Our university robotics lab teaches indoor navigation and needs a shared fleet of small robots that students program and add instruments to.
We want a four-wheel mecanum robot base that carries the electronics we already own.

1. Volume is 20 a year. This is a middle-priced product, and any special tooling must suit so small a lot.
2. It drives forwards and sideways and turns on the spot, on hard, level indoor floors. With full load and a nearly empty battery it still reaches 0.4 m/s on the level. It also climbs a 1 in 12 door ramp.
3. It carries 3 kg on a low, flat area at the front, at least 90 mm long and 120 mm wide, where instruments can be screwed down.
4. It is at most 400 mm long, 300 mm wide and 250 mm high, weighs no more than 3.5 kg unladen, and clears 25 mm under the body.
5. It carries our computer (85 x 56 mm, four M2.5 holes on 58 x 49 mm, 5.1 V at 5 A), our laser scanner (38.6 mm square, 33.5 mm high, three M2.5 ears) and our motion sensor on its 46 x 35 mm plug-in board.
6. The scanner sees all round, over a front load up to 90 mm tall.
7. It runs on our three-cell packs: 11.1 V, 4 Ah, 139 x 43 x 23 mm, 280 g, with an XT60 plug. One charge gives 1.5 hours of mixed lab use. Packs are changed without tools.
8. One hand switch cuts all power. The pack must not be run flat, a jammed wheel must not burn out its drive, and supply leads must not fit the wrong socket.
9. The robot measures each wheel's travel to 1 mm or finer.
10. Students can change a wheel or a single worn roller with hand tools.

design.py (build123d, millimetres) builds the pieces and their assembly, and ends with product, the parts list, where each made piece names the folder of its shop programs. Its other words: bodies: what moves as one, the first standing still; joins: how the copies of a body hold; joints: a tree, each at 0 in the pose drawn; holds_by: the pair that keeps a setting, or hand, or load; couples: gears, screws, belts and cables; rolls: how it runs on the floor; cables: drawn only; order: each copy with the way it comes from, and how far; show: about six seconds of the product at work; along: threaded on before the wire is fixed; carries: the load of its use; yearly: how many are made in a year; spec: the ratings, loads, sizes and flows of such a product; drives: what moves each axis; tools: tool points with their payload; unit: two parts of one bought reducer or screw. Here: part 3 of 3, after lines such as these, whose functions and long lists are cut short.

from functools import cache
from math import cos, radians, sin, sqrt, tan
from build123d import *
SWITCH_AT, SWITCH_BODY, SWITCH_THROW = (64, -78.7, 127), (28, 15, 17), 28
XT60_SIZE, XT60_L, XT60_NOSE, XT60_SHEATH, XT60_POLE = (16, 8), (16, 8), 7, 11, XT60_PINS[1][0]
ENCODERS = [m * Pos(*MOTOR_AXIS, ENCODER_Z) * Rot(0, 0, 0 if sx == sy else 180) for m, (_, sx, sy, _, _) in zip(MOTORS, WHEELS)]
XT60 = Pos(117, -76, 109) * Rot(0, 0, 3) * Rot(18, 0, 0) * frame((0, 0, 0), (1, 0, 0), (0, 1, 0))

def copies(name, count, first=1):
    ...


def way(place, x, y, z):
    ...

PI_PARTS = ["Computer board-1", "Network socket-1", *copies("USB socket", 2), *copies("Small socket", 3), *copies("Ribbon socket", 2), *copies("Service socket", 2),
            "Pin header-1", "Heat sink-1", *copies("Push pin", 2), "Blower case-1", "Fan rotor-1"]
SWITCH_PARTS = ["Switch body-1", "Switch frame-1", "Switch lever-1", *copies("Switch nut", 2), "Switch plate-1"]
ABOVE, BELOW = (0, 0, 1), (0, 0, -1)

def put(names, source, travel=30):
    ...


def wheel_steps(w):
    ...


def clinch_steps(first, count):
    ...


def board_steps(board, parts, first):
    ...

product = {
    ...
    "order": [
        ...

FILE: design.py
        {"group": "deck", "steps": [
            {"put": ["Deck-1"]}, put(copies("Deck insert", 2), (1, 0, 0), 10), put("Switch pocket-1", (0, -1, 0), 15), put(SWITCH_PARTS, ABOVE),
            put("@lidar", ABOVE), put(copies("Post screw", 4), BELOW, 20), put(copies("Computer standoff", 4), ABOVE, 10), put(copies("Standoff screw", 4), BELOW, 15),
            put(PI_PARTS, ABOVE), put(copies("Computer screw", 3), ABOVE, 25),
            put("Adapter spacer-1", ABOVE), put("@adapter", ABOVE), put("Adapter screw-1", ABOVE, 40), put("Memory card-1", (0, 1, 0), 15)]},
        put("@deck", ABOVE, 60), put(copies("Column screw", 2), ABOVE, 65), put(copies("Plate screw", 2, 5), (1, 0, 0), 15),
        put("Breadboard-1", (0.1, 0, 1), 50), put(["IMU board-1", *copies("IMU socket", 2)], ABOVE, 50),
        put("IMU plug-1", (1, 0, 0), 10), put(["IMU plug-2", "Lidar plug-2"], (-1, 0, 0), 8),
        put("USB plug-1", (0, -1, 0), 12), put("Inlet plug-1", (-1, 0, 0), 8),
        {"group": "driver board", "steps": board_steps("Driver board-1", ["Microcontroller-1", "Power socket-2", *copies("Motor socket", 4), *copies("Brake relay", 2)], 5)},
        {"group": "bracket", "steps": [{"put": ["Bottom bracket-1"]}, *clinch_steps(5, 4), put("@driver board", ABOVE), put(copies("Foot screw", 4, 5), BELOW, 10), put(copies("Motor plug", 4), ABOVE, 10)]},
        put("@bracket", BELOW, 40), put(["Wall screw-3", "Wall screw-5"], (0, -1, 0), 10), put(["Wall screw-4", "Wall screw-6"], (0, 1, 0), 10),
        put("Power plug-2", (-1, 0, 0), 10), put("Controller plug-1", (1, 0, 0), 10), *[put(f"Encoder plug-{w + 1}", way(ENCODERS[w], 1, 0, 0), 10) for w in range(4)],
        *[step for w in range(4) for step in wheel_steps(w)],
        {"put": copies("Battery pad", 2), "path": [[5, 0, 0], [0, 0, 50]]},
        # The pack comes with its two plugs on their leads, and the XT60 is led through the rear plate's hole
        put("Battery-1", ABOVE, 50), put("Balance plug-1", ABOVE, 40),
        put(["Main plug-1", "Plug sheath-1"], (0, -1, 0), 30), {"put": ["Battery plug-1", "Plus sleeve-1", "Minus sleeve-1"], "path": [list(way(XT60, 0, 0, XT60_NOSE + 1)), [0, -30, 0]]},
    ],
    "show": [
        {"move": {"scan": 720, "fan": 1440}, "seconds": 0.6},
        {"move": {"roll": 450, "scan": 2880, "fan": 5760}, "seconds": 2.4},
        {"move": {"roll": 0, "scan": 5040, "fan": 10080}, "seconds": 2.4},
        {"move": {"main switch": SWITCH_THROW}, "seconds": 0.4},
    ],
    "spec": {"grams": 2900, "size": [328, 257, 201], "volts": 11.1, "watts": 46, "run_hours": 1.5},
}
